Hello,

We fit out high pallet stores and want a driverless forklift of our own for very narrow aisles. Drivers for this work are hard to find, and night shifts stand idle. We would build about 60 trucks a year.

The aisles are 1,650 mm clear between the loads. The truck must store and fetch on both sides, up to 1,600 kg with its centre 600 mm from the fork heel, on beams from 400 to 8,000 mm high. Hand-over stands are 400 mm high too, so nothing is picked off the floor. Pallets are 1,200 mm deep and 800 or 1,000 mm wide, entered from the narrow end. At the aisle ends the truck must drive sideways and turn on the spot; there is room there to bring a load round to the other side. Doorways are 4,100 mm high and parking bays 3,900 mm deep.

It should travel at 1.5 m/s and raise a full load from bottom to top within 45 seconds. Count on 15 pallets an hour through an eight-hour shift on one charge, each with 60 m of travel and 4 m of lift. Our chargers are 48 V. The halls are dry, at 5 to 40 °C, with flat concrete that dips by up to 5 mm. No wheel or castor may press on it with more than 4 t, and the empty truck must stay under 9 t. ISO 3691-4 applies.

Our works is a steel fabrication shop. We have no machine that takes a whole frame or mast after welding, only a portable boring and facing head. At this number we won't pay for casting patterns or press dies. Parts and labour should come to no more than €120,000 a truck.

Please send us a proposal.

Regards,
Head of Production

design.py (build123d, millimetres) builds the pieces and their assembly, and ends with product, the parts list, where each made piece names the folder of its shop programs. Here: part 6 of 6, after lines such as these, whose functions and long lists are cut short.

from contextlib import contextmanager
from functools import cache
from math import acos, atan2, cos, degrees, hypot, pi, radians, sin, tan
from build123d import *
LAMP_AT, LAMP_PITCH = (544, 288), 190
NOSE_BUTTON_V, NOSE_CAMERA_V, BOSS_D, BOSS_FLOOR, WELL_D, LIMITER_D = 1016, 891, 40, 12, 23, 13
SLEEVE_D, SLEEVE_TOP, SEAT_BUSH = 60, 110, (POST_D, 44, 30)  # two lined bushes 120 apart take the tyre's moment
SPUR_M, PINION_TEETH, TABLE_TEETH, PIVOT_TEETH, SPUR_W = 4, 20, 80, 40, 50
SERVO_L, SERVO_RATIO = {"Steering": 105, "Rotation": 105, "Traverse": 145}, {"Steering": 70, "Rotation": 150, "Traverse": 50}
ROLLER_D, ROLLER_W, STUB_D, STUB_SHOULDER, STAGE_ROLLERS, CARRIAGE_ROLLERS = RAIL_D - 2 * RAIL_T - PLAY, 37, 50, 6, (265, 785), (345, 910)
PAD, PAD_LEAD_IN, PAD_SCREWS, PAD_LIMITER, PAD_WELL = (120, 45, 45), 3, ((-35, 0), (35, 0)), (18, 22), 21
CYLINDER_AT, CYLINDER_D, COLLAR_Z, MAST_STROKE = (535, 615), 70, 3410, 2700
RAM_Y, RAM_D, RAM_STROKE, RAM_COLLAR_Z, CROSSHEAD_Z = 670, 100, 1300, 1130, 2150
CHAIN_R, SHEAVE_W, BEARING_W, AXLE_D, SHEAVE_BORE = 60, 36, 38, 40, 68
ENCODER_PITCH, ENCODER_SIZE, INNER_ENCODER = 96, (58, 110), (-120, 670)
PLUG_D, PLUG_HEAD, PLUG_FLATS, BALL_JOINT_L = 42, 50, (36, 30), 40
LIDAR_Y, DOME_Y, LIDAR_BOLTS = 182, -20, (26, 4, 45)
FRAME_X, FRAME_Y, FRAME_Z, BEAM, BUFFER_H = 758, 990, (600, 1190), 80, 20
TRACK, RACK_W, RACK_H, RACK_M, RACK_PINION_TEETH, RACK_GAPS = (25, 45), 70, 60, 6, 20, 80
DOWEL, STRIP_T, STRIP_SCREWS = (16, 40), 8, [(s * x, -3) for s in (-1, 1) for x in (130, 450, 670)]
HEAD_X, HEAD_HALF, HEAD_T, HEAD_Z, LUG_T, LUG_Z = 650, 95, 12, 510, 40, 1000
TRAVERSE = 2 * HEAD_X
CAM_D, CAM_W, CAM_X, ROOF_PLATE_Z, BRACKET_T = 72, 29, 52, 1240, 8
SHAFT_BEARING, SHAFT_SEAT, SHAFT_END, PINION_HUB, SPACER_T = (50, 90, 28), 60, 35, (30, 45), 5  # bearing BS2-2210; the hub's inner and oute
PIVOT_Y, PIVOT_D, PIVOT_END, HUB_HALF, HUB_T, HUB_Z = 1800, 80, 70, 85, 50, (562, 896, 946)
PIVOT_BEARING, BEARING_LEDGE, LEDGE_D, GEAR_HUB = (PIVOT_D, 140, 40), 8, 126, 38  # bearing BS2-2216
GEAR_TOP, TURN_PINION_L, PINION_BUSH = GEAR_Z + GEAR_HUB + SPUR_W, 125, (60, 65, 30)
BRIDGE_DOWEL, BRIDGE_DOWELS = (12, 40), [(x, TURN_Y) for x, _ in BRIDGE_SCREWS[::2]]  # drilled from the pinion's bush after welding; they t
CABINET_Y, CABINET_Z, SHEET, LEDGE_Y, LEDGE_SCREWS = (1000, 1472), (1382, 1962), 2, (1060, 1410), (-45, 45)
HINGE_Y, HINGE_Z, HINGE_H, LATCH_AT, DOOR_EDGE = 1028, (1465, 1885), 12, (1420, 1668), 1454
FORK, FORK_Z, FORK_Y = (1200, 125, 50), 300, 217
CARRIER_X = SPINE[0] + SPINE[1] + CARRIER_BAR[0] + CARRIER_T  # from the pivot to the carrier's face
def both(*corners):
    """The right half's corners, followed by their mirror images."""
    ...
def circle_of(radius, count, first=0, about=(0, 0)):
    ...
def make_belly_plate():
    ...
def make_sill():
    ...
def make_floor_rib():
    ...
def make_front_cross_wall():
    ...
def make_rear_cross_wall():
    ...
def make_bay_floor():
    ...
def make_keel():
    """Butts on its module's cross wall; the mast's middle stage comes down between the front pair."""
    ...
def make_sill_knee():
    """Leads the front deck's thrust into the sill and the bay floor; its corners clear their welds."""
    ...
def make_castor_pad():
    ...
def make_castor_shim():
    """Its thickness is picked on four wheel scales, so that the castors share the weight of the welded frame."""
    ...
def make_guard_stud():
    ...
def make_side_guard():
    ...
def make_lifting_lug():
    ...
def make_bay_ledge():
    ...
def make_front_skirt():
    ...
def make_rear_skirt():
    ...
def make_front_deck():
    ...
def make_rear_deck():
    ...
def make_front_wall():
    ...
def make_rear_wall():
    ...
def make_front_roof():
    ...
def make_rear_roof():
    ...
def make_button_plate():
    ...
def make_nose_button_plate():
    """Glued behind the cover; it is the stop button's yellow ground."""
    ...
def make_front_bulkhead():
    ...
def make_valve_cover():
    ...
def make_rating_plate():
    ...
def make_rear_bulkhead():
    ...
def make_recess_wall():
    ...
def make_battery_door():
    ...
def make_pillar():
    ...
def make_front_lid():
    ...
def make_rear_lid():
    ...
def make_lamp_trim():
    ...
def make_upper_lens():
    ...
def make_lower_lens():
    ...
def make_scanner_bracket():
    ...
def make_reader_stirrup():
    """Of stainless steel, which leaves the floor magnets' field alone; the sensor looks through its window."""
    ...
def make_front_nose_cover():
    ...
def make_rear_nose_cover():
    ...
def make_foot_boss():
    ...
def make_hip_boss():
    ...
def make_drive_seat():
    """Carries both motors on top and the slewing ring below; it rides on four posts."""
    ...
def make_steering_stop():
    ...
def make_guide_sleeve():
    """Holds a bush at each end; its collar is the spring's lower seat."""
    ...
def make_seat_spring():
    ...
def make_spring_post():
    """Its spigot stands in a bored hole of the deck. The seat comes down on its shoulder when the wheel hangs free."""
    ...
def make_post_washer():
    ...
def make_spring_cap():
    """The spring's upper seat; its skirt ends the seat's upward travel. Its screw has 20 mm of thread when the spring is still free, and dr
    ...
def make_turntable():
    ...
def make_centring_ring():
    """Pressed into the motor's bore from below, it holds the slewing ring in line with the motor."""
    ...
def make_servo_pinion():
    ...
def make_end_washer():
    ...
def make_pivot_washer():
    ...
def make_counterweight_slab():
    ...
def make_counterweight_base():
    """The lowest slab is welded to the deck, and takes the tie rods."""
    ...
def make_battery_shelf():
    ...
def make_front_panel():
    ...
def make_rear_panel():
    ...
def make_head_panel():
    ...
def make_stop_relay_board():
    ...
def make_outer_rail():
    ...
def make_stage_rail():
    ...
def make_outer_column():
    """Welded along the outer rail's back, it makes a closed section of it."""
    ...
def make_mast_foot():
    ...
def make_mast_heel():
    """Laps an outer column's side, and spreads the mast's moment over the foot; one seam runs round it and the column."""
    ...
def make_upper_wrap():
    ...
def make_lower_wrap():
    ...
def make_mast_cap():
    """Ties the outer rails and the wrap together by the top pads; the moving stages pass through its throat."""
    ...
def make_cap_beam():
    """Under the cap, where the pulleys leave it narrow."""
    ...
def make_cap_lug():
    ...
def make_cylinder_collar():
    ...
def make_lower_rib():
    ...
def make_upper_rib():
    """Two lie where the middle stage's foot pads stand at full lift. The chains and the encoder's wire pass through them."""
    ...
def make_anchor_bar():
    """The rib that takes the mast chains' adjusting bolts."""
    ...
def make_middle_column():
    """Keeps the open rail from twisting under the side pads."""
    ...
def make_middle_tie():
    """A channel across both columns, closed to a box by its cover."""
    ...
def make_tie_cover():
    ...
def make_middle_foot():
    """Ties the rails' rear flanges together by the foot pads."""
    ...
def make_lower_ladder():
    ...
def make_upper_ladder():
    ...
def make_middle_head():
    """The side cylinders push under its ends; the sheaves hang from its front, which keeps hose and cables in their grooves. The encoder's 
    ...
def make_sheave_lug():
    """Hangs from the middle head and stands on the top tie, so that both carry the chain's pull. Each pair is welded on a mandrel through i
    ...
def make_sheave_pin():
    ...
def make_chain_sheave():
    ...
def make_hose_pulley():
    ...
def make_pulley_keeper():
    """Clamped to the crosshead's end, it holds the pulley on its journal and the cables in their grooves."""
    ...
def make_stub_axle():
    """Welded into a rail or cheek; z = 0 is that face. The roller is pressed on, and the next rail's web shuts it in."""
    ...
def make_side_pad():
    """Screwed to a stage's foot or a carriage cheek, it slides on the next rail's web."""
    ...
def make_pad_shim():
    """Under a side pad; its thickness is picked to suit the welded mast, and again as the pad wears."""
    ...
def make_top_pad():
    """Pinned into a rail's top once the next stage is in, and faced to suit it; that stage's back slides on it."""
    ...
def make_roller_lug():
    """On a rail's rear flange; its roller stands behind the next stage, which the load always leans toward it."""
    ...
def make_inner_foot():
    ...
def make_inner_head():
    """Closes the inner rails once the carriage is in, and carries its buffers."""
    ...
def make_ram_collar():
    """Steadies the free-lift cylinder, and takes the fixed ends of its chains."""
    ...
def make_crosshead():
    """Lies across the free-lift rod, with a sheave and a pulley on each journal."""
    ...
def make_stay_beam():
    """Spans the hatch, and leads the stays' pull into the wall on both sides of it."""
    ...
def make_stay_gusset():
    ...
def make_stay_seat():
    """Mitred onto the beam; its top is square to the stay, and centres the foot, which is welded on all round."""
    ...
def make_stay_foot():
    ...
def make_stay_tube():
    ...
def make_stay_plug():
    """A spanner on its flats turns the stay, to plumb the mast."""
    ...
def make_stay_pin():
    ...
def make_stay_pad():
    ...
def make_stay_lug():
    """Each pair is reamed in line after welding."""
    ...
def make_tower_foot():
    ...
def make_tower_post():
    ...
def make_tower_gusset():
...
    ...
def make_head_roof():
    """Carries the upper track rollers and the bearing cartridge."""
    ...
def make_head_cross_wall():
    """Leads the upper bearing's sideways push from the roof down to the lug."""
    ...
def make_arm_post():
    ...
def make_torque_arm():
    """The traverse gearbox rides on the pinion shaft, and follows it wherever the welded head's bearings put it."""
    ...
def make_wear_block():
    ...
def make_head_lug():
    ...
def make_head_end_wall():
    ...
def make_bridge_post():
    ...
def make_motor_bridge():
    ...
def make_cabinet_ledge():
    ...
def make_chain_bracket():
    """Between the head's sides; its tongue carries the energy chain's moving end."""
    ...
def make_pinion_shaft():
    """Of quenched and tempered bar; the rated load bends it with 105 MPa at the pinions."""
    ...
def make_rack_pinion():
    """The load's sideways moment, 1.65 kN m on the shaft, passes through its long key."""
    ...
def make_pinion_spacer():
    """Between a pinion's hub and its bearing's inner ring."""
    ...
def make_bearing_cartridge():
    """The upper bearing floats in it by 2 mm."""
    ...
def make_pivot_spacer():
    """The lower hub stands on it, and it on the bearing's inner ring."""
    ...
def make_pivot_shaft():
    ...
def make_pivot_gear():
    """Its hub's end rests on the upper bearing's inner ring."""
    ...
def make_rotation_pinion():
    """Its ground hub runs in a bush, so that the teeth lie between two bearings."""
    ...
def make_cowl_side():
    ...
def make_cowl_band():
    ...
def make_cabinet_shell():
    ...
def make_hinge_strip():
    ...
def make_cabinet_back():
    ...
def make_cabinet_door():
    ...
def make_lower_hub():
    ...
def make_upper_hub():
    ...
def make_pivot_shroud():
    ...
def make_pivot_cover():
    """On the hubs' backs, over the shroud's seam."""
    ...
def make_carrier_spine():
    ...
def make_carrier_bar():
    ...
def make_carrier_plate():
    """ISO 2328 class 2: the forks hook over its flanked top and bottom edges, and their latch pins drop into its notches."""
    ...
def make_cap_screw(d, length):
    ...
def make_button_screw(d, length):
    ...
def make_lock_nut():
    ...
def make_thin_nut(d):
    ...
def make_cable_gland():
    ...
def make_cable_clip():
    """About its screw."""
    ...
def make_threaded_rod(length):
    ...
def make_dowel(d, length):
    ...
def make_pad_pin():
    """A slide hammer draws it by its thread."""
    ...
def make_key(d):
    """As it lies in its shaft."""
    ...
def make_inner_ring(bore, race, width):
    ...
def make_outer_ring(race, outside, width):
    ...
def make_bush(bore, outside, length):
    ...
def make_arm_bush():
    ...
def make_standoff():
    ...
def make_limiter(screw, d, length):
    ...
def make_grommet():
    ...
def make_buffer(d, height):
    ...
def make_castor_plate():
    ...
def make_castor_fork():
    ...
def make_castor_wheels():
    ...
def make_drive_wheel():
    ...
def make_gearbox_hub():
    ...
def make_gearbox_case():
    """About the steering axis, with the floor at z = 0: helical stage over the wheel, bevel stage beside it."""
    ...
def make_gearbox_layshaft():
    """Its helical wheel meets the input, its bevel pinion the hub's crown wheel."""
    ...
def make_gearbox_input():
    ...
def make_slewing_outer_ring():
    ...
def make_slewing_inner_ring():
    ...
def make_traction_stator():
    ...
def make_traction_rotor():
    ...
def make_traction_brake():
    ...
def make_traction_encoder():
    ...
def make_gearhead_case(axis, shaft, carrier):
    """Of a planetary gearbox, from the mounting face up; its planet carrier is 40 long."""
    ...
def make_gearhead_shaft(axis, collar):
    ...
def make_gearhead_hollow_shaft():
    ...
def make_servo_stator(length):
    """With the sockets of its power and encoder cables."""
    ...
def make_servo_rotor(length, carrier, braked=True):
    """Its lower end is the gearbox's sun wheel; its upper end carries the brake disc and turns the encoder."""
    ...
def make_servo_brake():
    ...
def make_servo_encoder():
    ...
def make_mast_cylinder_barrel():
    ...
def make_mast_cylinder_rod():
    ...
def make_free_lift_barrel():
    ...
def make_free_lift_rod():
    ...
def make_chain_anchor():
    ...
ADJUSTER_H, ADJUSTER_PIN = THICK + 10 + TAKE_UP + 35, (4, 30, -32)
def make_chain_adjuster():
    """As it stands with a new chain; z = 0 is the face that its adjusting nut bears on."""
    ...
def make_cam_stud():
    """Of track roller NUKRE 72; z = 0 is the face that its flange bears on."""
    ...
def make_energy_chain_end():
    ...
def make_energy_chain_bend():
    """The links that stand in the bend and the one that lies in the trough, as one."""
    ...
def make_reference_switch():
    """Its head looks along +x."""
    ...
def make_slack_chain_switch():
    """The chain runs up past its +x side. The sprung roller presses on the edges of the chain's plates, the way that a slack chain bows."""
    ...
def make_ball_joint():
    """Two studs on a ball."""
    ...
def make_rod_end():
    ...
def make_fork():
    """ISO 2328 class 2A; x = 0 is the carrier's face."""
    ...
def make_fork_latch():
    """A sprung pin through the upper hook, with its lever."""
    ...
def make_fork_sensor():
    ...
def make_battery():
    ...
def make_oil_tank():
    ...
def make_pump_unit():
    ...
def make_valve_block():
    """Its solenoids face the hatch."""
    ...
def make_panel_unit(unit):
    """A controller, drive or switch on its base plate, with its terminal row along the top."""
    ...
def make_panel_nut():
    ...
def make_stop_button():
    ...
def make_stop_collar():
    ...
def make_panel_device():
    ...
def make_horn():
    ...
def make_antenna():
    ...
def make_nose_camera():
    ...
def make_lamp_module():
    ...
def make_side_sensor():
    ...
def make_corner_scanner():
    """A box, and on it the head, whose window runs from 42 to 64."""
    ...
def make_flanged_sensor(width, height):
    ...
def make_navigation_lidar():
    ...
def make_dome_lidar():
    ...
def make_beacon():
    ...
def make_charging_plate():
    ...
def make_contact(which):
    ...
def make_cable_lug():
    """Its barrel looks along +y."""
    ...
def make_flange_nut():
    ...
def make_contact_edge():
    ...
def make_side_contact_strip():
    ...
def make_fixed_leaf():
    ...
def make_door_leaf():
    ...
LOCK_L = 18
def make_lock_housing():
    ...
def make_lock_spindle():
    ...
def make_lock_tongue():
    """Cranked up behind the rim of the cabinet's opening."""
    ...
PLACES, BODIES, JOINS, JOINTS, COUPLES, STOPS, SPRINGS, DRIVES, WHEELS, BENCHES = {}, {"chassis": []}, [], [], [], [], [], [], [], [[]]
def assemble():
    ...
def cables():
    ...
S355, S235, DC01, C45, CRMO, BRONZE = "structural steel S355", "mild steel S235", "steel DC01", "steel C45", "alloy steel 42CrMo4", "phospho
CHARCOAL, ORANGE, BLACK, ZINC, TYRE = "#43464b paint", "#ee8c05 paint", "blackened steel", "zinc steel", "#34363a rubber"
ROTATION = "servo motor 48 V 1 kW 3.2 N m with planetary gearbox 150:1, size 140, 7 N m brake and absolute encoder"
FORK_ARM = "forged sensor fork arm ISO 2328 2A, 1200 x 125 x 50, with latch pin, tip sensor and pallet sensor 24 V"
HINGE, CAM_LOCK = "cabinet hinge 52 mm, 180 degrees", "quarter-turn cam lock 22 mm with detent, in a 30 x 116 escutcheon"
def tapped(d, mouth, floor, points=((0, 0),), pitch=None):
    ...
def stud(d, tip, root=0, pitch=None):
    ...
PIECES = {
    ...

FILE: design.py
    "Rotation motor rotor": {"bought": ROTATION, "finish": "steel", "grams": 1700},
    "Rotation brake": {"bought": ROTATION, "finish": "black paint", "grams": 1100},
    "Rotation encoder": {"bought": ROTATION, "finish": "black plastic", "grams": 250},
    "Pinion bush": {"bought": "PTFE-lined plain bush ISO 3547, 60 x 65 x 30", "finish": "steel", "material": "steel"},
    "Bridge dowel": {"bought": "ISO2338 12x40"},
    "Fork": {"bought": FORK_ARM, "finish": CHARCOAL, "material": CRMO},
    "Fork latch": {"bought": FORK_ARM, "finish": ZINC, "material": "steel"},
    "Fork sensor": {"bought": FORK_ARM, "finish": "black plastic", "grams": 5},
    "Grommet": {"bought": "cable grommet 26 x 34 for 2 mm sheet", "finish": "black rubber", "material": "rubber EPDM", "grams": 6},
    "Hinge fixed leaf": {"bought": HINGE, "finish": CHARCOAL, "grams": 65},
    "Hinge door leaf": {"bought": HINGE, "finish": CHARCOAL, "grams": 60, "threads": tapped(6, SHEET, HINGE_H, [(14, -16), (14, 16)])},
    "Lock housing": {"bought": CAM_LOCK, "finish": CHARCOAL, "grams": 45, "threads": stud(22, -LOCK_L, pitch=1.5)},
    "Lock spindle": {"bought": CAM_LOCK, "finish": CHARCOAL, "grams": 30, "threads": tapped(6, -LOCK_L - 3.6, 10 - LOCK_L)},
    "Lock tongue": {"bought": CAM_LOCK, "finish": ZINC, "material": "steel", "grams": 25},
    "Navigation lidar": {"bought": "navigation lidar 360 degrees 24 V 10 W", "finish": "black plastic", "grams": 900, "threads": tapped(6, 0, 12, circle_of(*LIDAR_BOLTS))},
    "Dome lidar": {"bought": "3D dome lidar 24 V 7 W", "finish": "#2a78b8 plastic", "grams": 265, "threads": tapped(6, 0, 12, circle_of(*LIDAR_BOLTS))},
    "Antenna": {"bought": "WLAN antenna 2.4 and 5 GHz, panel mount", "finish": "black plastic", "grams": 90, "threads": stud(22, -22, pitch=1.5)},
    "Stay ball joint": {"bought": "axial ball joint M24 x 2, 120 kN static", "finish": CHARCOAL, "material": "steel", "grams": 480, "threads": stud(24, -30, pitch=2) + stud(24, BALL_JOINT_L + 30, BALL_JOINT_L, 2)},
    "Stay rod end": {"bought": "rod end M24 x 2, 25 bore, 120 kN static", "finish": CHARCOAL, "material": "steel", "grams": 850, "threads": stud(24, -122, -50, 2)},
    "Thin nut M20": {"bought": "ISO4035 M20"},
    "Thin nut M24x2": {"bought": "ISO4035 M24x2"},
    "Compression limiter": {"bought": "knurled compression limiter for M8, 13 x 12", "finish": "steel", "material": "steel"},
    "Obstacle camera": {"bought": "depth camera 24 V 4 W, panel mount", "finish": "#5f6b78 plastic", "grams": 120, "threads": stud(22, -22, pitch=1.5)},
    "Contact edge": {"bought": "safety contact edge on a steel rail, 24 V", "finish": CHARCOAL, "grams": 1500},
    "Side contact strip": {"bought": "self-adhesive safety contact strip 16 x 5, 24 V", "finish": TYRE, "grams": 200},
    "Safety scanner": {"bought": "safety laser scanner 24 V 4 W", "finish": CHARCOAL, "grams": 450},
    "Side sensor": {"bought": "side distance sensor 24 V 3 W", "finish": "aluminium", "grams": 450, "threads": tapped(6, 0, 9, both((LAMP_PITCH / 2, 0)))},
    "Button screw M6x10, thread lock": {"bought": "ISO7380 M6x10", "finish": BLACK},
    "Button screw M6x12, thread lock": {"bought": "ISO7380 M6x12", "finish": BLACK},
    "Button screw M6x14, thread lock": {"bought": "ISO7380 M6x14", "finish": BLACK},
    "Button screw M6x16, thread lock": {"bought": "ISO7380 M6x16", "finish": BLACK},
    "Button screw M8x10, thread lock": {"bought": "ISO7380 M8x10", "finish": BLACK},
    "Button screw M8x12, thread lock": {"bought": "ISO7380 M8x12", "finish": BLACK},
    "Button screw M8x16, thread lock": {"bought": "ISO7380 M8x16", "finish": BLACK},
    "Button screw M10x30, thread lock": {"bought": "ISO7380 M10x30", "finish": BLACK},
    "Cap screw M3x6, thread lock": {"bought": "ISO4762 M3x6", "finish": BLACK},
    "Cap screw M6x12, thread lock": {"bought": "ISO4762 M6x12", "finish": BLACK},
    "Cap screw M6x12, stainless A4, thread lock": {"bought": "ISO4762 M6x12", "finish": "stainless steel", "material": "stainless steel 316"},
    "Cap screw M6x14, thread lock": {"bought": "ISO4762 M6x14", "finish": BLACK},
    "Cap screw M6x16, thread lock": {"bought": "ISO4762 M6x16", "finish": BLACK},
    "Cap screw M6x25, thread lock": {"bought": "ISO4762 M6x25", "finish": BLACK},
    "Cap screw M8x18, thread lock": {"bought": "ISO4762 M8x18", "finish": BLACK},
    "Cap screw M8x20, nylon patch": {"bought": "ISO4762 M8x20", "finish": BLACK},
    "Cap screw M8x20, thread lock": {"bought": "ISO4762 M8x20", "finish": BLACK},
    "Cap screw M8x45, thread lock": {"bought": "ISO4762 M8x45", "finish": BLACK},
    "Cap screw M10x16, thread lock": {"bought": "ISO4762 M10x16", "finish": BLACK},
    "Cap screw M10x20, thread lock": {"bought": "ISO4762 M10x20", "finish": BLACK},
    "Cap screw M10x25, thread lock": {"bought": "ISO4762 M10x25", "finish": BLACK},
    "Cap screw M10x30, thread lock": {"bought": "ISO4762 M10x30", "finish": BLACK},
    "Cap screw M10x35, thread lock": {"bought": "ISO4762 M10x35", "finish": BLACK},
    "Cap screw M10x40, thread lock": {"bought": "ISO4762 M10x40", "finish": BLACK},
    "Cap screw M12x35, thread lock": {"bought": "ISO4762 M12x35", "finish": BLACK},
    "Cap screw M12x40, thread lock": {"bought": "ISO4762 M12x40", "finish": BLACK},
    "Cap screw M12x65, thread lock": {"bought": "ISO4762 M12x65", "finish": BLACK},
    "Cap screw M12x100, thread lock": {"bought": "ISO4762 M12x100", "finish": BLACK},
    "Cap screw M16x30, thread lock": {"bought": "ISO4762 M16x30", "finish": BLACK},
    "Cap screw M16x40, thread lock": {"bought": "ISO4762 M16x40", "finish": BLACK},
    "Cap screw M16x45, thread lock": {"bought": "ISO4762 M16x45", "finish": BLACK},
    "Cap screw M16x60, thread lock": {"bought": "ISO4762 M16x60", "finish": BLACK},
    "Cap screw M16x65, thread lock": {"bought": "ISO4762 M16x65", "finish": BLACK},
    "Cap screw M20x45, thread lock": {"bought": "ISO4762 M20x45", "finish": BLACK},
}

if __name__ == "__main__":
    assemble()
    assembly = Compound(children=[
        *[place * make_belly_plate() for place in PLACES["Belly plate"]],  # Belly plate
        *[place * make_sill() for place in PLACES["Sill"]],  # Sill
        *[place * make_guard_stud() for place in PLACES["Guard stud"]],  # Guard stud
        *[place * make_lifting_lug() for place in PLACES["Lifting lug"]],  # Lifting lug
        *[place * make_floor_rib() for place in PLACES["Floor rib"]],  # Floor rib
        *[place * make_front_cross_wall() for place in PLACES["Front cross wall"]],  # Front cross wall
        *[place * make_rear_cross_wall() for place in PLACES["Rear cross wall"]],  # Rear cross wall
        *[place * make_bay_floor() for place in PLACES["Bay floor"]],  # Bay floor
        *[place * make_keel() for place in PLACES["Keel"]],  # Keel
        *[place * make_sill_knee() for place in PLACES["Sill knee"]],  # Sill knee
        *[place * make_front_deck() for place in PLACES["Front deck"]],  # Front deck
        *[place * make_castor_pad() for place in PLACES["Castor pad"]],  # Castor pad
        *[place * make_scanner_bracket() for place in PLACES["Scanner bracket"]],  # Scanner bracket
        *[place * make_front_skirt() for place in PLACES["Front skirt"]],  # Front skirt
        *[place * make_reader_stirrup() for place in PLACES["Reader stirrup"]],  # Reader stirrup
        *[place * make_front_wall() for place in PLACES["Front wall"]],  # Front wall
        *[place * make_front_roof() for place in PLACES["Front roof"]],  # Front roof
        *[place * make_pillar() for place in PLACES["Pillar"]],  # Pillar
        *[place * make_button_plate() for place in PLACES["Button plate"]],  # Button plate
        *[place * make_stay_gusset() for place in PLACES["Stay gusset"]],  # Stay gusset
        *[place * make_recess_wall() for place in PLACES["Recess wall"]],  # Recess wall
        *[place * make_front_bulkhead() for place in PLACES["Front bulkhead"]],  # Front bulkhead
        *[place * make_stay_beam() for place in PLACES["Stay beam"]],  # Stay beam
        *[place * make_stay_seat() for place in PLACES["Stay seat"]],  # Stay seat
        *[place * make_rear_deck() for place in PLACES["Rear deck"]],  # Rear deck
        *[place * make_counterweight_base() for place in PLACES["Counterweight base"]],  # Counterweight base
        *[place * make_rear_skirt() for place in PLACES["Rear skirt"]],  # Rear skirt
        *[place * make_rear_wall() for place in PLACES["Rear wall"]],  # Rear wall
        *[place * make_rear_roof() for place in PLACES["Rear roof"]],  # Rear roof
        *[place * make_rear_bulkhead() for place in PLACES["Rear bulkhead"]],  # Rear bulkhead
        *[place * make_bay_ledge() for place in PLACES["Bay ledge"]],  # Bay ledge
        *[place * make_upper_lens() for place in PLACES["Upper lens"]],  # Upper lens
        *[place * make_lower_lens() for place in PLACES["Lower lens"]],  # Lower lens
        *[place * make_lamp_trim() for place in PLACES["Lamp trim"]],  # Lamp trim
        *[place * make_rating_plate() for place in PLACES["Rating plate"]],  # Rating plate
        *[place * make_castor_shim() for place in PLACES["Castor shim"]],  # Castor shim
        *[place * make_spring_post() for place in PLACES["Spring post"]],  # Spring post
        *[place * make_post_washer() for place in PLACES["Post washer"]],  # Post washer
        *[place * make_turntable() for place in PLACES["Turntable"]],  # Turntable
        *[place * make_drive_seat() for place in PLACES["Drive seat"]],  # Drive seat
        *[place * make_centring_ring() for place in PLACES["Centring ring"]],  # Centring ring
        *[place * make_steering_stop() for place in PLACES["Steering stop"]],  # Steering stop
        *[place * make_guide_sleeve() for place in PLACES["Guide sleeve"]],  # Guide sleeve
        *[place * make_servo_pinion() for place in PLACES["Servo pinion"]],  # Servo pinion
        *[place * make_end_washer() for place in PLACES["End washer"]],  # End washer
        *[place * make_seat_spring() for place in PLACES["Seat spring"]],  # Seat spring
        *[place * make_spring_cap() for place in PLACES["Spring cap"]],  # Spring cap
        *[place * make_front_panel() for place in PLACES["Front panel"]],  # Front panel
        *[place * make_stop_relay_board() for place in PLACES["Stop relay board"]],  # Stop relay board
        *[place * make_counterweight_slab() for place in PLACES["Counterweight slab"]],  # Counterweight slab
        *[place * make_rear_panel() for place in PLACES["Rear panel"]],  # Rear panel
        *[place * make_battery_shelf() for place in PLACES["Battery shelf"]],  # Battery shelf
        *[place * make_battery_door() for place in PLACES["Battery door"]],  # Battery door
        *[place * make_valve_cover() for place in PLACES["Valve cover"]],  # Valve cover
        *[place * make_mast_foot() for place in PLACES["Mast foot"]],  # Mast foot
        *[place * make_outer_rail() for place in PLACES["Outer rail"]],  # Outer rail
        *[place * make_outer_column() for place in PLACES["Outer column"]],  # Outer column
        *[place * make_lower_rib() for place in PLACES["Lower rib"]],  # Lower rib
        *[place * make_lower_wrap() for place in PLACES["Lower wrap"]],  # Lower wrap
        *[place * make_anchor_bar() for place in PLACES["Anchor bar"]],  # Anchor bar
        *[place * make_upper_rib() for place in PLACES["Upper rib"]],  # Upper rib
        *[place * make_upper_wrap() for place in PLACES["Upper wrap"]],  # Upper wrap
        *[place * make_cap_beam() for place in PLACES["Cap beam"]],  # Cap beam
        *[place * make_mast_cap() for place in PLACES["Mast cap"]],  # Mast cap
        *[place * make_cap_lug() for place in PLACES["Cap lug"]],  # Cap lug
        *[place * make_roller_lug() for place in PLACES["Roller lug"]],  # Roller lug
        *[place * make_cylinder_collar() for place in PLACES["Cylinder collar"]],  # Cylinder collar

        *[place * make_beacon_plate() for place in PLACES["Beacon plate"]],  # Beacon plate
        *[place * make_beacon_bracket() for place in PLACES["Beacon bracket"]],  # Beacon bracket
        *[place * make_stay_pad() for place in PLACES["Stay pad"]],  # Stay pad
        *[place * make_stay_lug() for place in PLACES["Stay lug"]],  # Stay lug
        *[place * make_inner_foot() for place in PLACES["Inner foot"]],  # Inner foot
        *[place * make_stage_rail() for place in PLACES["Stage rail"]],  # Stage rail
        *[place * make_lower_ladder() for place in PLACES["Lower ladder"]],  # Lower ladder
        *[place * make_upper_ladder() for place in PLACES["Upper ladder"]],  # Upper ladder
        *[place * make_ram_collar() for place in PLACES["Ram collar"]],  # Ram collar
        *[place * make_stub_axle() for place in PLACES["Stub axle"]],  # Stub axle
        *[place * make_pad_shim() for place in PLACES["Pad shim"]],  # Pad shim
        *[place * make_side_pad() for place in PLACES["Side pad"]],  # Side pad
        *[place * make_top_pad() for place in PLACES["Top pad"]],  # Top pad
        *[place * make_middle_head() for place in PLACES["Middle head"]],  # Middle head
        *[place * make_tie_cover() for place in PLACES["Tie cover"]],  # Tie cover
        *[place * make_middle_column() for place in PLACES["Middle column"]],  # Middle column
        *[place * make_middle_foot() for place in PLACES["Middle foot"]],  # Middle foot
        *[place * make_middle_tie() for place in PLACES["Middle tie"]],  # Middle tie
        *[place * make_sheave_lug() for place in PLACES["Sheave lug"]],  # Sheave lug
        *[place * make_chain_sheave() for place in PLACES["Chain sheave"]],  # Chain sheave
        *[place * make_sheave_pin() for place in PLACES["Sheave pin"]],  # Sheave pin
        *[place * make_hose_pulley() for place in PLACES["Hose pulley"]],  # Hose pulley
        *[place * make_pulley_keeper() for place in PLACES["Pulley keeper"]],  # Pulley keeper
        *[place * make_carriage_frame() for place in PLACES["Carriage frame"]],  # Carriage frame
        *[place * make_traverse_beam() for place in PLACES["Traverse beam"]],  # Traverse beam
        *[place * make_traverse_track() for place in PLACES["Traverse track"]],  # Traverse track
        *[place * make_wear_strip() for place in PLACES["Wear strip"]],  # Wear strip
        *[place * make_carriage_cheek() for place in PLACES["Carriage cheek"]],  # Carriage cheek
        *[place * make_chain_yoke() for place in PLACES["Chain yoke"]],  # Chain yoke
        *[place * make_lower_carriage_tie() for place in PLACES["Lower carriage tie"]],  # Lower carriage tie
        *[place * make_carriage_web() for place in PLACES["Carriage web"]],  # Carriage web
        *[place * make_upper_carriage_tie() for place in PLACES["Upper carriage tie"]],  # Upper carriage tie
        *[place * make_chain_trough() for place in PLACES["Chain trough"]],  # Chain trough
        *[place * make_rack() for place in PLACES["Rack"]],  # Rack
        *[place * make_crosshead() for place in PLACES["Crosshead"]],  # Crosshead
        *[place * make_inner_head() for place in PLACES["Inner head"]],  # Inner head
        *[place * make_head_floor() for place in PLACES["Head floor"]],  # Head floor
        *[place * make_head_toe() for place in PLACES["Head toe"]],  # Head toe
        *[place * make_head_end_wall() for place in PLACES["Head end wall"]],  # Head end wall
        *[place * make_head_lug() for place in PLACES["Head lug"]],  # Head lug
        *[place * make_head_cross_wall() for place in PLACES["Head cross wall"]],  # Head cross wall
        *[place * make_bridge_post() for place in PLACES["Bridge post"]],  # Bridge post
        *[place * make_head_side() for place in PLACES["Head side"]],  # Head side
        *[place * make_head_base() for place in PLACES["Head base"]],  # Head base
        *[place * make_stop_lug() for place in PLACES["Stop lug"]],  # Stop lug
        *[place * make_head_roof() for place in PLACES["Head roof"]],  # Head roof
        *[place * make_arm_post() for place in PLACES["Arm post"]],  # Arm post
        *[place * make_chain_bracket() for place in PLACES["Chain bracket"]],  # Chain bracket
        *[place * make_cabinet_ledge() for place in PLACES["Cabinet ledge"]],  # Cabinet ledge
        *[place * make_wear_block() for place in PLACES["Wear block"]],  # Wear block
        *[place * make_end_plate() for place in PLACES["End plate"]],  # End plate
        *[place * make_pinion_shaft() for place in PLACES["Pinion shaft"]],  # Pinion shaft
        *[place * make_rack_pinion() for place in PLACES["Rack pinion"]],  # Rack pinion
        *[place * make_pinion_spacer() for place in PLACES["Pinion spacer"]],  # Pinion spacer
        *[place * make_bearing_cartridge() for place in PLACES["Bearing cartridge"]],  # Bearing cartridge
        *[place * make_torque_arm() for place in PLACES["Torque arm"]],  # Torque arm
        *[place * make_pivot_spacer() for place in PLACES["Pivot spacer"]],  # Pivot spacer
        *[place * make_service_cover() for place in PLACES["Service cover"]],  # Service cover
        *[place * make_bearing_cover() for place in PLACES["Bearing cover"]],  # Bearing cover
        *[place * make_carrier_spine() for place in PLACES["Carrier spine"]],  # Carrier spine
        *[place * make_lower_hub() for place in PLACES["Lower hub"]],  # Lower hub
        *[place * make_upper_hub() for place in PLACES["Upper hub"]],  # Upper hub
        *[place * make_pivot_shroud() for place in PLACES["Pivot shroud"]],  # Pivot shroud
        *[place * make_pivot_cover() for place in PLACES["Pivot cover"]],  # Pivot cover
        *[place * make_carrier_bar() for place in PLACES["Carrier bar"]],  # Carrier bar
        *[place * make_carrier_plate() for place in PLACES["Carrier plate"]],  # Carrier plate
        *[place * make_pivot_shaft() for place in PLACES["Pivot shaft"]],  # Pivot shaft
        *[place * make_pivot_gear() for place in PLACES["Pivot gear"]],  # Pivot gear
        *[place * make_rotation_pinion() for place in PLACES["Rotation pinion"]],  # Rotation pinion
        *[place * make_pivot_washer() for place in PLACES["Pivot washer"]],  # Pivot washer
        *[place * make_motor_bridge() for place in PLACES["Motor bridge"]],  # Motor bridge
        *[place * make_cabinet_shell() for place in PLACES["Cabinet shell"]],  # Cabinet shell
        *[place * make_hinge_strip() for place in PLACES["Hinge strip"]],  # Hinge strip
        *[place * make_cabinet_back() for place in PLACES["Cabinet back"]],  # Cabinet back
        *[place * make_head_panel() for place in PLACES["Head panel"]],  # Head panel
        *[place * make_cabinet_door() for place in PLACES["Cabinet door"]],  # Cabinet door
        *[place * make_cowl_band() for place in PLACES["Cowl band"]],  # Cowl band
        *[place * make_cowl_side() for place in PLACES["Cowl side"]],  # Cowl side
        *[place * make_tower_foot() for place in PLACES["Tower foot"]],  # Tower foot
        *[place * make_tower_post() for place in PLACES["Tower post"]],  # Tower post
        *[place * make_tower_top() for place in PLACES["Tower top"]],  # Tower top
        *[place * make_tower_gusset() for place in PLACES["Tower gusset"]],  # Tower gusset
        *[place * make_sensor_hood() for place in PLACES["Sensor hood"]],  # Sensor hood
        *[place * make_front_lid() for place in PLACES["Front lid"]],  # Front lid
        *[place * make_rear_lid() for place in PLACES["Rear lid"]],  # Rear lid
        *[place * make_stay_foot() for place in PLACES["Stay foot"]],  # Stay foot
        *[place * make_stay_tube() for place in PLACES["Stay tube"]],  # Stay tube
        *[place * make_stay_plug() for place in PLACES["Stay plug"]],  # Stay plug
        *[place * make_stay_pin() for place in PLACES["Stay pin"]],  # Stay pin
        *[place * make_front_nose_cover() for place in PLACES["Front nose cover"]],  # Front nose cover
        *[place * make_foot_boss() for place in PLACES["Foot boss"]],  # Foot boss
        *[place * make_hip_boss() for place in PLACES["Hip boss"]],  # Hip boss
        *[place * make_nose_button_plate() for place in PLACES["Nose button plate"]],  # Nose button plate
        *[place * make_rear_nose_cover() for place in PLACES["Rear nose cover"]],  # Rear nose cover
        *[place * make_side_guard() for place in PLACES["Side guard"]],  # Side guard
        *[place * make_mast_heel() for place in PLACES["Mast heel"]],  # Mast heel
        *[place * make_cable_gland() for place in PLACES["Cable gland"]],  # Cable gland
        *[place * make_castor_plate() for place in PLACES["Castor plate"]],  # Castor plate
        *[place * make_castor_fork() for place in PLACES["Castor fork"]],  # Castor fork
        *[place * make_castor_wheels() for place in PLACES["Castor wheels"]],  # Castor wheels
        *[place * make_flanged_sensor(36, 24) for place in PLACES["Floor guide sensor"]],  # Floor guide sensor
        *[place * make_lamp_module() for place in PLACES["Lamp module"]],  # Lamp module
        *[place * make_stop_collar() for place in PLACES["Stop button collar"]],  # Stop button collar
        *[place * make_stop_button() for place in PLACES["Emergency stop button"]],  # Emergency stop button
        *[place * make_panel_nut() for place in PLACES["Panel nut"]],  # Panel nut
        *[place * make_horn() for place in PLACES["Horn"]],  # Horn
        *[place * make_panel_device() for place in PLACES["Key switch"]],  # Key switch
        *[place * make_panel_device() for place in PLACES["Push button"]],  # Push button
        *[place * make_charging_plate() for place in PLACES["Charging plate"]],  # Charging plate
        *[place * make_contact("Charging contact") for place in PLACES["Charging contact"]],  # Charging contact
        *[place * make_contact("Pilot contact") for place in PLACES["Pilot contact"]],  # Pilot contact
        *[place * make_cable_lug() for place in PLACES["Cable lug"]],  # Cable lug
        *[place * make_flange_nut() for place in PLACES["Terminal nut"]],  # Terminal nut
        *[place * make_valve_block() for place in PLACES["Valve block"]],  # Valve block
        *[place * make_pump_unit() for place in PLACES["Pump unit"]],  # Pump unit
        *[place * make_oil_tank() for place in PLACES["Oil tank"]],  # Oil tank
        *[place * make_gearbox_case() for place in PLACES["Traction gearbox case"]],  # Traction gearbox case
        *[place * make_gearbox_hub() for place in PLACES["Traction gearbox hub"]],  # Traction gearbox hub
        *[place * make_gearbox_layshaft() for place in PLACES["Traction gearbox layshaft"]],  # Traction gearbox layshaft
        *[place * make_gearbox_input() for place in PLACES["Traction gearbox input"]],  # Traction gearbox input
        *[place * make_drive_wheel() for place in PLACES["Drive wheel"]],  # Drive wheel
        *[place * make_slewing_outer_ring() for place in PLACES["Slewing outer ring"]],  # Slewing outer ring
        *[place * make_slewing_inner_ring() for place in PLACES["Slewing inner ring"]],  # Slewing inner ring
        *[place * make_bush(*SEAT_BUSH) for place in PLACES["Seat bush"]],  # Seat bush
        *[place * make_gearhead_case("Steering", 45, 20) for place in PLACES["Steering gearbox case"]],  # Steering gearbox case
        *[place * make_gearhead_shaft("Steering", 45) for place in PLACES["Steering gearbox output"]],  # Steering gearbox output
        *[place * make_servo_stator(SERVO_L["Steering"]) for place in PLACES["Steering motor stator"]],  # Steering motor stator
        *[place * make_servo_rotor(SERVO_L["Steering"], 20, False) for place in PLACES["Steering motor rotor"]],  # Steering motor rotor
        *[place * make_servo_encoder() for place in PLACES["Steering encoder"]],  # Steering encoder
        *[place * make_key(32) for place in PLACES["Key 10x8x45"]],  # Key 10x8x45
        *[place * make_key(35) for place in PLACES["Key 10x8x56"]],  # Key 10x8x56
        *[place * make_key(40) for place in PLACES["Key 12x8x110"]],  # Key 12x8x110
        *[place * make_key(60) for place in PLACES["Key 18x11x140"]],  # Key 18x11x140
        *[place * make_key(70) for place in PLACES["Key 20x12x80"]],  # Key 20x12x80
        *[place * make_key(80) for place in PLACES["Key 22x14x100"]],  # Key 22x14x100
        *[place * make_traction_stator() for place in PLACES["Traction motor stator"]],  # Traction motor stator
        *[place * make_traction_rotor() for place in PLACES["Traction motor rotor"]],  # Traction motor rotor
        *[place * make_traction_brake() for place in PLACES["Traction brake"]],  # Traction brake
        *[place * make_traction_encoder() for place in PLACES["Traction encoder"]],  # Traction encoder
        *[place * make_key(25) for place in PLACES["Key 8x7x36"]],  # Key 8x7x36
        *[place * make_panel_unit("Inverter") for place in PLACES["Inverter"]],  # Inverter
        *[place * make_panel_unit("Servo drive") for place in PLACES["Servo drive"]],  # Servo drive
        *[place * make_panel_unit("Converter") for place in PLACES["Converter"]],  # Converter
        *[place * make_panel_unit("Navigation computer") for place in PLACES["Navigation computer"]],  # Navigation computer
        *[place * make_panel_unit("Safety controller") for place in PLACES["Safety controller"]],  # Safety controller
        *[place * make_standoff() for place in PLACES["Board standoff"]],  # Board standoff
        *[place * make_threaded_rod(620) for place in PLACES["Tie rod"]],  # Tie rod
        *[place * make_panel_unit("Contactor") for place in PLACES["Contactor"]],  # Contactor
        *[place * make_panel_unit("Fuse block") for place in PLACES["Fuse block"]],  # Fuse block
        *[place * make_panel_unit("Branch fuses") for place in PLACES["Branch fuses"]],  # Branch fuses
        *[place * make_panel_unit("Input module") for place in PLACES["Input module"]],  # Input module
        *[place * make_panel_unit("Ethernet switch") for place in PLACES["Ethernet switch"]],  # Ethernet switch
        *[place * make_panel_unit("Motion monitor") for place in PLACES["Motion monitor"]],  # Motion monitor
        *[place * make_panel_unit("Precharge unit") for place in PLACES["Precharge unit"]],  # Precharge unit
        *[place * make_lock_nut() for place in PLACES["Lock nut M20"]],  # Lock nut M20
        *[place * make_battery() for place in PLACES["Battery"]],  # Battery
        *[place * make_chain_anchor() for place in PLACES["Chain anchor"]],  # Chain anchor
        *[place * make_chain_adjuster() for place in PLACES["Chain adjuster"]],  # Chain adjuster
        *[place * make_dowel(*ADJUSTER_PIN[:2]) for place in PLACES["Adjuster pin"]],  # Adjuster pin
        *[place * make_flanged_sensor(*ENCODER_SIZE) for place in PLACES["Draw-wire encoder"]],  # Draw-wire encoder
        *[place * make_slack_chain_switch() for place in PLACES["Slack chain switch"]],  # Slack chain switch
        *[place * make_reference_switch() for place in PLACES["Reference switch"]],  # Reference switch
        *[place * make_mast_cylinder_barrel() for place in PLACES["Mast cylinder barrel"]],  # Mast cylinder barrel
        *[place * make_mast_cylinder_rod() for place in PLACES["Mast cylinder rod"]],  # Mast cylinder rod
        *[place * make_beacon() for place in PLACES["Beacon"]],  # Beacon
        *[place * make_inner_ring(STUB_D, 62, ROLLER_W + 0.4) for place in PLACES["Mast roller inner ring"]],  # Mast roller inner ring
        *[place * make_outer_ring(62, ROLLER_D, ROLLER_W) for place in PLACES["Mast roller"]],  # Mast roller
        *[place * make_limiter(12, *PAD_LIMITER) for place in PLACES["Pad limiter"]],  # Pad limiter
        *[place * make_pad_pin() for place in PLACES["Pad pin"]],  # Pad pin
        *[place * make_free_lift_barrel() for place in PLACES["Free-lift cylinder barrel"]],  # Free-lift cylinder barrel
        *[place * make_free_lift_rod() for place in PLACES["Free-lift cylinder rod"]],  # Free-lift cylinder rod
        *[place * make_inner_ring(AXLE_D, 52, BEARING_W) for place in PLACES["Sheave bearing inner ring"]],  # Sheave bearing inner ring
        *[place * make_outer_ring(52, SHEAVE_BORE, SHEAVE_W) for place in PLACES["Sheave bearing outer ring"]],  # Sheave bearing outer ring
        *[place * make_buffer(30, BUFFER_H) for place in PLACES["Rubber buffer"]],  # Rubber buffer
        *[place * make_dowel(*DOWEL) for place in PLACES["Rack dowel"]],  # Rack dowel
        *[place * make_cable_clip() for place in PLACES["Cable clip"]],  # Cable clip
        *[place * make_energy_chain_end() for place in PLACES["Energy chain end"]],  # Energy chain end
        *[place * make_energy_chain_bend() for place in PLACES["Energy chain bend"]],  # Energy chain bend
        *[place * make_cam_stud() for place in PLACES["Track roller stud"]],  # Track roller stud
        *[place * make_outer_ring(36, CAM_D - 0.06, CAM_W) for place in PLACES["Track roller"]],  # Track roller
        *[place * make_thin_nut(24) for place in PLACES["Thin nut M24, thread lock"]],  # Thin nut M24, thread lock
        *[place * make_inner_ring(SHAFT_BEARING[0], 62, SHAFT_BEARING[2]) for place in PLACES["Shaft bearing inner ring"]],  # Shaft bearing inner ring
        *[place * make_outer_ring(62, *SHAFT_BEARING[1:]) for place in PLACES["Shaft bearing outer ring"]],  # Shaft bearing outer ring
        *[place * make_inner_ring(PIVOT_D, 102, PIVOT_BEARING[2]) for place in PLACES["Pivot bearing inner ring"]],  # Pivot bearing inner ring
        *[place * make_outer_ring(102, *PIVOT_BEARING[1:]) for place in PLACES["Pivot bearing outer ring"]],  # Pivot bearing outer ring
        *[place * make_gearhead_case("Traverse", 55, 65) for place in PLACES["Traverse gearbox case"]],  # Traverse gearbox case
        *[place * make_gearhead_hollow_shaft() for place in PLACES["Traverse gearbox output"]],  # Traverse gearbox output
        *[place * make_servo_stator(SERVO_L["Traverse"]) for place in PLACES["Traverse motor stator"]],  # Traverse motor stator
        *[place * make_servo_rotor(SERVO_L["Traverse"], 65) for place in PLACES["Traverse motor rotor"]],  # Traverse motor rotor
        *[place * make_servo_brake() for place in PLACES["Traverse brake"]],  # Traverse brake
        *[place * make_servo_encoder() for place in PLACES["Traverse encoder"]],  # Traverse encoder
        *[place * make_arm_bush() for place in PLACES["Arm bush"]],  # Arm bush
        *[place * make_buffer(40, 40) for place in PLACES["Rotation buffer"]],  # Rotation buffer
        *[place * make_flanged_sensor(50, 30) for place in PLACES["Pallet camera"]],  # Pallet camera
        *[place * make_flanged_sensor(38, 50) for place in PLACES["Rack camera"]],  # Rack camera
        *[place * make_gearhead_case("Rotation", 55, 20) for place in PLACES["Rotation gearbox case"]],  # Rotation gearbox case
        *[place * make_gearhead_shaft("Rotation", 55) for place in PLACES["Rotation gearbox output"]],  # Rotation gearbox output
        *[place * make_servo_stator(SERVO_L["Rotation"]) for place in PLACES["Rotation motor stator"]],  # Rotation motor stator
        *[place * make_servo_rotor(SERVO_L["Rotation"], 20) for place in PLACES["Rotation motor rotor"]],  # Rotation motor rotor
        *[place * make_servo_brake() for place in PLACES["Rotation brake"]],  # Rotation brake
        *[place * make_servo_encoder() for place in PLACES["Rotation encoder"]],  # Rotation encoder
        *[place * make_bush(*PINION_BUSH) for place in PLACES["Pinion bush"]],  # Pinion bush
        *[place * make_dowel(*BRIDGE_DOWEL) for place in PLACES["Bridge dowel"]],  # Bridge dowel
        *[place * make_fork() for place in PLACES["Fork"]],  # Fork
        *[place * make_fork_latch() for place in PLACES["Fork latch"]],  # Fork latch
        *[place * make_fork_sensor() for place in PLACES["Fork sensor"]],  # Fork sensor
        *[place * make_grommet() for place in PLACES["Grommet"]],  # Grommet
        *[place * make_fixed_leaf() for place in PLACES["Hinge fixed leaf"]],  # Hinge fixed leaf
        *[place * make_door_leaf() for place in PLACES["Hinge door leaf"]],  # Hinge door leaf
        *[place * make_lock_housing() for place in PLACES["Lock housing"]],  # Lock housing
        *[place * make_lock_spindle() for place in PLACES["Lock spindle"]],  # Lock spindle
        *[place * make_lock_tongue() for place in PLACES["Lock tongue"]],  # Lock tongue
        *[place * make_navigation_lidar() for place in PLACES["Navigation lidar"]],  # Navigation lidar
        *[place * make_dome_lidar() for place in PLACES["Dome lidar"]],  # Dome lidar
        *[place * make_antenna() for place in PLACES["Antenna"]],  # Antenna
        *[place * make_ball_joint() for place in PLACES["Stay ball joint"]],  # Stay ball joint
        *[place * make_rod_end() for place in PLACES["Stay rod end"]],  # Stay rod end
        *[place * make_thin_nut(20) for place in PLACES["Thin nut M20"]],  # Thin nut M20
        *[place * make_thin_nut(24) for place in PLACES["Thin nut M24x2"]],  # Thin nut M24x2
        *[place * make_limiter(8, LIMITER_D, BOSS_FLOOR) for place in PLACES["Compression limiter"]],  # Compression limiter
        *[place * make_nose_camera() for place in PLACES["Obstacle camera"]],  # Obstacle camera
        *[place * make_contact_edge() for place in PLACES["Contact edge"]],  # Contact edge
        *[place * make_side_contact_strip() for place in PLACES["Side contact strip"]],  # Side contact strip
        *[place * make_corner_scanner() for place in PLACES["Safety scanner"]],  # Safety scanner
        *[place * make_side_sensor() for place in PLACES["Side sensor"]],  # Side sensor
        *[place * make_button_screw(6, 10) for place in PLACES["Button screw M6x10, thread lock"]],  # Button screw M6x10, thread lock
        *[place * make_button_screw(6, 12) for place in PLACES["Button screw M6x12, thread lock"]],  # Button screw M6x12, thread lock
        *[place * make_button_screw(6, 14) for place in PLACES["Button screw M6x14, thread lock"]],  # Button screw M6x14, thread lock
        *[place * make_button_screw(6, 16) for place in PLACES["Button screw M6x16, thread lock"]],  # Button screw M6x16, thread lock
        *[place * make_button_screw(8, 10) for place in PLACES["Button screw M8x10, thread lock"]],  # Button screw M8x10, thread lock
        *[place * make_button_screw(8, 12) for place in PLACES["Button screw M8x12, thread lock"]],  # Button screw M8x12, thread lock
        *[place * make_button_screw(8, 16) for place in PLACES["Button screw M8x16, thread lock"]],  # Button screw M8x16, thread lock
        *[place * make_button_screw(10, 30) for place in PLACES["Button screw M10x30, thread lock"]],  # Button screw M10x30, thread lock
        *[place * make_cap_screw(3, 6) for place in PLACES["Cap screw M3x6, thread lock"]],  # Cap screw M3x6, thread lock
        *[place * make_cap_screw(6, 12) for place in PLACES["Cap screw M6x12, thread lock"]],  # Cap screw M6x12, thread lock
        *[place * make_cap_screw(6, 12) for place in PLACES["Cap screw M6x12, stainless A4, thread lock"]],  # Cap screw M6x12, stainless A4, thread lock
        *[place * make_cap_screw(6, 14) for place in PLACES["Cap screw M6x14, thread lock"]],  # Cap screw M6x14, thread lock
        *[place * make_cap_screw(6, 16) for place in PLACES["Cap screw M6x16, thread lock"]],  # Cap screw M6x16, thread lock
        *[place * make_cap_screw(6, 25) for place in PLACES["Cap screw M6x25, thread lock"]],  # Cap screw M6x25, thread lock
        *[place * make_cap_screw(8, 18) for place in PLACES["Cap screw M8x18, thread lock"]],  # Cap screw M8x18, thread lock
        *[place * make_cap_screw(8, 20) for place in PLACES["Cap screw M8x20, nylon patch"]],  # Cap screw M8x20, nylon patch
        *[place * make_cap_screw(8, 20) for place in PLACES["Cap screw M8x20, thread lock"]],  # Cap screw M8x20, thread lock
        *[place * make_cap_screw(8, 45) for place in PLACES["Cap screw M8x45, thread lock"]],  # Cap screw M8x45, thread lock
        *[place * make_cap_screw(10, 16) for place in PLACES["Cap screw M10x16, thread lock"]],  # Cap screw M10x16, thread lock
        *[place * make_cap_screw(10, 20) for place in PLACES["Cap screw M10x20, thread lock"]],  # Cap screw M10x20, thread lock
        *[place * make_cap_screw(10, 25) for place in PLACES["Cap screw M10x25, thread lock"]],  # Cap screw M10x25, thread lock
        *[place * make_cap_screw(10, 30) for place in PLACES["Cap screw M10x30, thread lock"]],  # Cap screw M10x30, thread lock
        *[place * make_cap_screw(10, 35) for place in PLACES["Cap screw M10x35, thread lock"]],  # Cap screw M10x35, thread lock
        *[place * make_cap_screw(10, 40) for place in PLACES["Cap screw M10x40, thread lock"]],  # Cap screw M10x40, thread lock
        *[place * make_cap_screw(12, 35) for place in PLACES["Cap screw M12x35, thread lock"]],  # Cap screw M12x35, thread lock
        *[place * make_cap_screw(12, 40) for place in PLACES["Cap screw M12x40, thread lock"]],  # Cap screw M12x40, thread lock
        *[place * make_cap_screw(12, 65) for place in PLACES["Cap screw M12x65, thread lock"]],  # Cap screw M12x65, thread lock
        *[place * make_cap_screw(12, 100) for place in PLACES["Cap screw M12x100, thread lock"]],  # Cap screw M12x100, thread lock
        *[place * make_cap_screw(16, 30) for place in PLACES["Cap screw M16x30, thread lock"]],  # Cap screw M16x30, thread lock
        *[place * make_cap_screw(16, 40) for place in PLACES["Cap screw M16x40, thread lock"]],  # Cap screw M16x40, thread lock
        *[place * make_cap_screw(16, 45) for place in PLACES["Cap screw M16x45, thread lock"]],  # Cap screw M16x45, thread lock
        *[place * make_cap_screw(16, 60) for place in PLACES["Cap screw M16x60, thread lock"]],  # Cap screw M16x60, thread lock
        *[place * make_cap_screw(16, 65) for place in PLACES["Cap screw M16x65, thread lock"]],  # Cap screw M16x65, thread lock
        *[place * make_cap_screw(20, 45) for place in PLACES["Cap screw M20x45, thread lock"]],  # Cap screw M20x45, thread lock
    ])

    product = {
        "name": "Very narrow aisle forklift AGV",
        "yearly": 60,
        "pieces": PIECES,
        "bodies": BODIES,
        "joins": JOINS,
        "joints": JOINTS,
        "stops": STOPS + [
            *({"joint": "mast lift", "at": at, "between": ["Mast cylinder rod-1", "Mast cylinder barrel-1"]} for at in (0, MAST_STROKE)),
            *({"joint": "ram", "at": at, "between": ["Free-lift cylinder rod-1", "Free-lift cylinder barrel-1"]} for at in (0, RAM_STROKE))],
        "couples": [
            {"follows": "inner lift", "drive": "mast lift", "ratio": 1, "cable": True},  # by the two mast chains
            {"follows": "ram", "drive": "free lift", "ratio": 0.5, "cable": True},  # it is the ram that drives the carriage, by two chains
            {"follows": "energy chain", "drive": "traverse", "ratio": 0.5, "cable": True},  # by its own straight runs
            {"follows": "pinion shaft", "drive": "traverse", "ratio": degrees(2 / (RACK_M * RACK_PINION_TEETH)), "between": ["Rack pinion-1", "Rack-1"]},
            {"follows": "rotation pinion", "drive": "fork rotation", "ratio": PIVOT_TEETH / PINION_TEETH, "between": ["Rotation pinion-1", "Pivot gear-1"]},
            *sorted(COUPLES, key=lambda couple: "unit" in couple)],
        "drives": DRIVES + [  # the lifts are rated at 160 bar, and peak at the relief valve's 200; their holding valves are their brakes
            {"joint": "mast lift", "by": ["Mast cylinder barrel-1", "Mast cylinder rod-1"], "rated": 90000, "peak": 113000, "speed": 112, "brake": True},  # both cylinders together
            {"joint": "free lift", "by": ["Free-lift cylinder barrel-1", "Free-lift cylinder rod-1"], "rated": 45000, "peak": 56000, "speed": 220, "brake": True},
            {"joint": "traverse", "by": ["Traverse motor stator-1", "Traverse motor rotor-1"], "rated": 3600, "peak": 9000, "speed": 200, "brake": True},
            {"joint": "fork rotation", "by": ["Rotation motor stator-1", "Rotation motor rotor-1"], "rated": 790, "peak": 1100, "speed": 30, "brake": True}],
        "tools": [{"on": "Fork-1", "at": [HEAD_X - CARRIER_X - FORK[2] - 600, PIVOT_Y + FORK_Y - FORK[1] / 2, FORK_Z + FORK[2]], "payload_kg": 1600}],  # the load's centre lies midway between the forks
        "carries": [{"on": ["Fork-1", "Fork-2"], "newtons": 15700}],
        "springs": SPRINGS,
        "rolls": {"along": [0, -1, 0], "wheels": WHEELS},
        # The key switch wakes the battery, whose management then closes its own switch.
        # 48 V drives: battery, 400 A fuse, two main contactors in series, 120 mm2 trunk, back by the minus trunk; the frame carries no current. It feeds both
        #   traction controllers (125 A each) and the pump controller (300 A); the computer keeps their sum under 400 A. The first contactor closes, the
        #   precharge unit fills the controllers' capacitors, and only then does the second close.
        # 48 V servos: both contactors, 63 A fuse. It feeds front and rear steering (20 A each) and, by two mast cables of 10 mm2, traverse (38 A) and
        #   rotation (26 A); the computer keeps their sum under 63 A.
        # 48 V control: battery, 20 A fuse, converter. Charging: the plate's two contacts, 200 A, to the battery's charge port, dead until the pilots close.
        # 24 V, 25 A from the converter, through branch fuses of 4 A into cores of 0.75 mm2: computer with lidars, safety controller, its sensors, its lamps,
        #   each input module and Ethernet switch, and the stop relay board with the holding valve and the contactors' coils.
        # Each traction motor has three phase cables, a brake lead and an encoder lead from the controller of its module; the pump has three and an encoder lead.
        # Each servo has a power cable, with a brake pair for traverse and rotation, and an encoder cable from its drive. The pump controller works the lowering
        #   valve and reads the load's pressure.
        # Stop buttons, contact edges and strips, scanners, side and floor sensors, lamps, horn and push buttons end at the safety controller in front and at
        #   the input module behind, the forks' sensors at the head's input module. One CAN bus joins controllers, drives and modules.
        # The safe channels of both traction and both steering encoders go by leads of their own to the motion monitor. Height encoders, reference switches and
        #   the four slack chain switches end at the safety controller. From these it picks the scanners' fields, stops a truck that runs too fast for its
        #   height, and bars fork rotation under 1,800.
        # Pictures go by gigabit Ethernet, which also feeds the cameras: pallet and rack cameras to the head's switch, that over the mast to the front switch
        #   with both obstacle cameras, and that to the computer. Lidars and antenna go straight to the computer.
        # A safety stop is of category 1: the drives ramp down first (fork rotation in 0.7 s), and then the stop channels open.
        # Each stop channel holds one force-guided relay on the board, which feeds its own contactor and its own torque-off input of the front drives; the
        #   first also feeds the holding valve. The input modules switch the torque-off inputs of the rear and head drives. Either contactor takes the drives'
        #   supply, and all spring brakes close. The relays' opening contacts and the contactors' mirror contacts are read before each restart.
        # A lead's cores are drawn as one cable
        "cables": cables(),
        "order": BENCHES[0],
        "show": [{"move": {"roll": 900}, "seconds": 1.2},
                 {"move": {"free lift": 2 * RAM_STROKE}, "seconds": 1.3},
                 {"move": {"mast lift": 1500}, "seconds": 1.2},
                 {"move": {"traverse": TRAVERSE}, "seconds": 1},
                 {"move": {"fork rotation": 180}, "seconds": 1.4},
                 {"move": {"traverse": 0}, "seconds": 1},
                 {"move": {"fork rotation": 0, "mast lift": 0}, "seconds": 1.4},
                 {"move": {"free lift": 0, "front steering": 90, "rear steering": 90}, "seconds": 1.2}],
        "spec": {"size": [1565, 3475, 3700], "grams": 7100000,
                 "volts": 48, "run_hours": 8},
    }
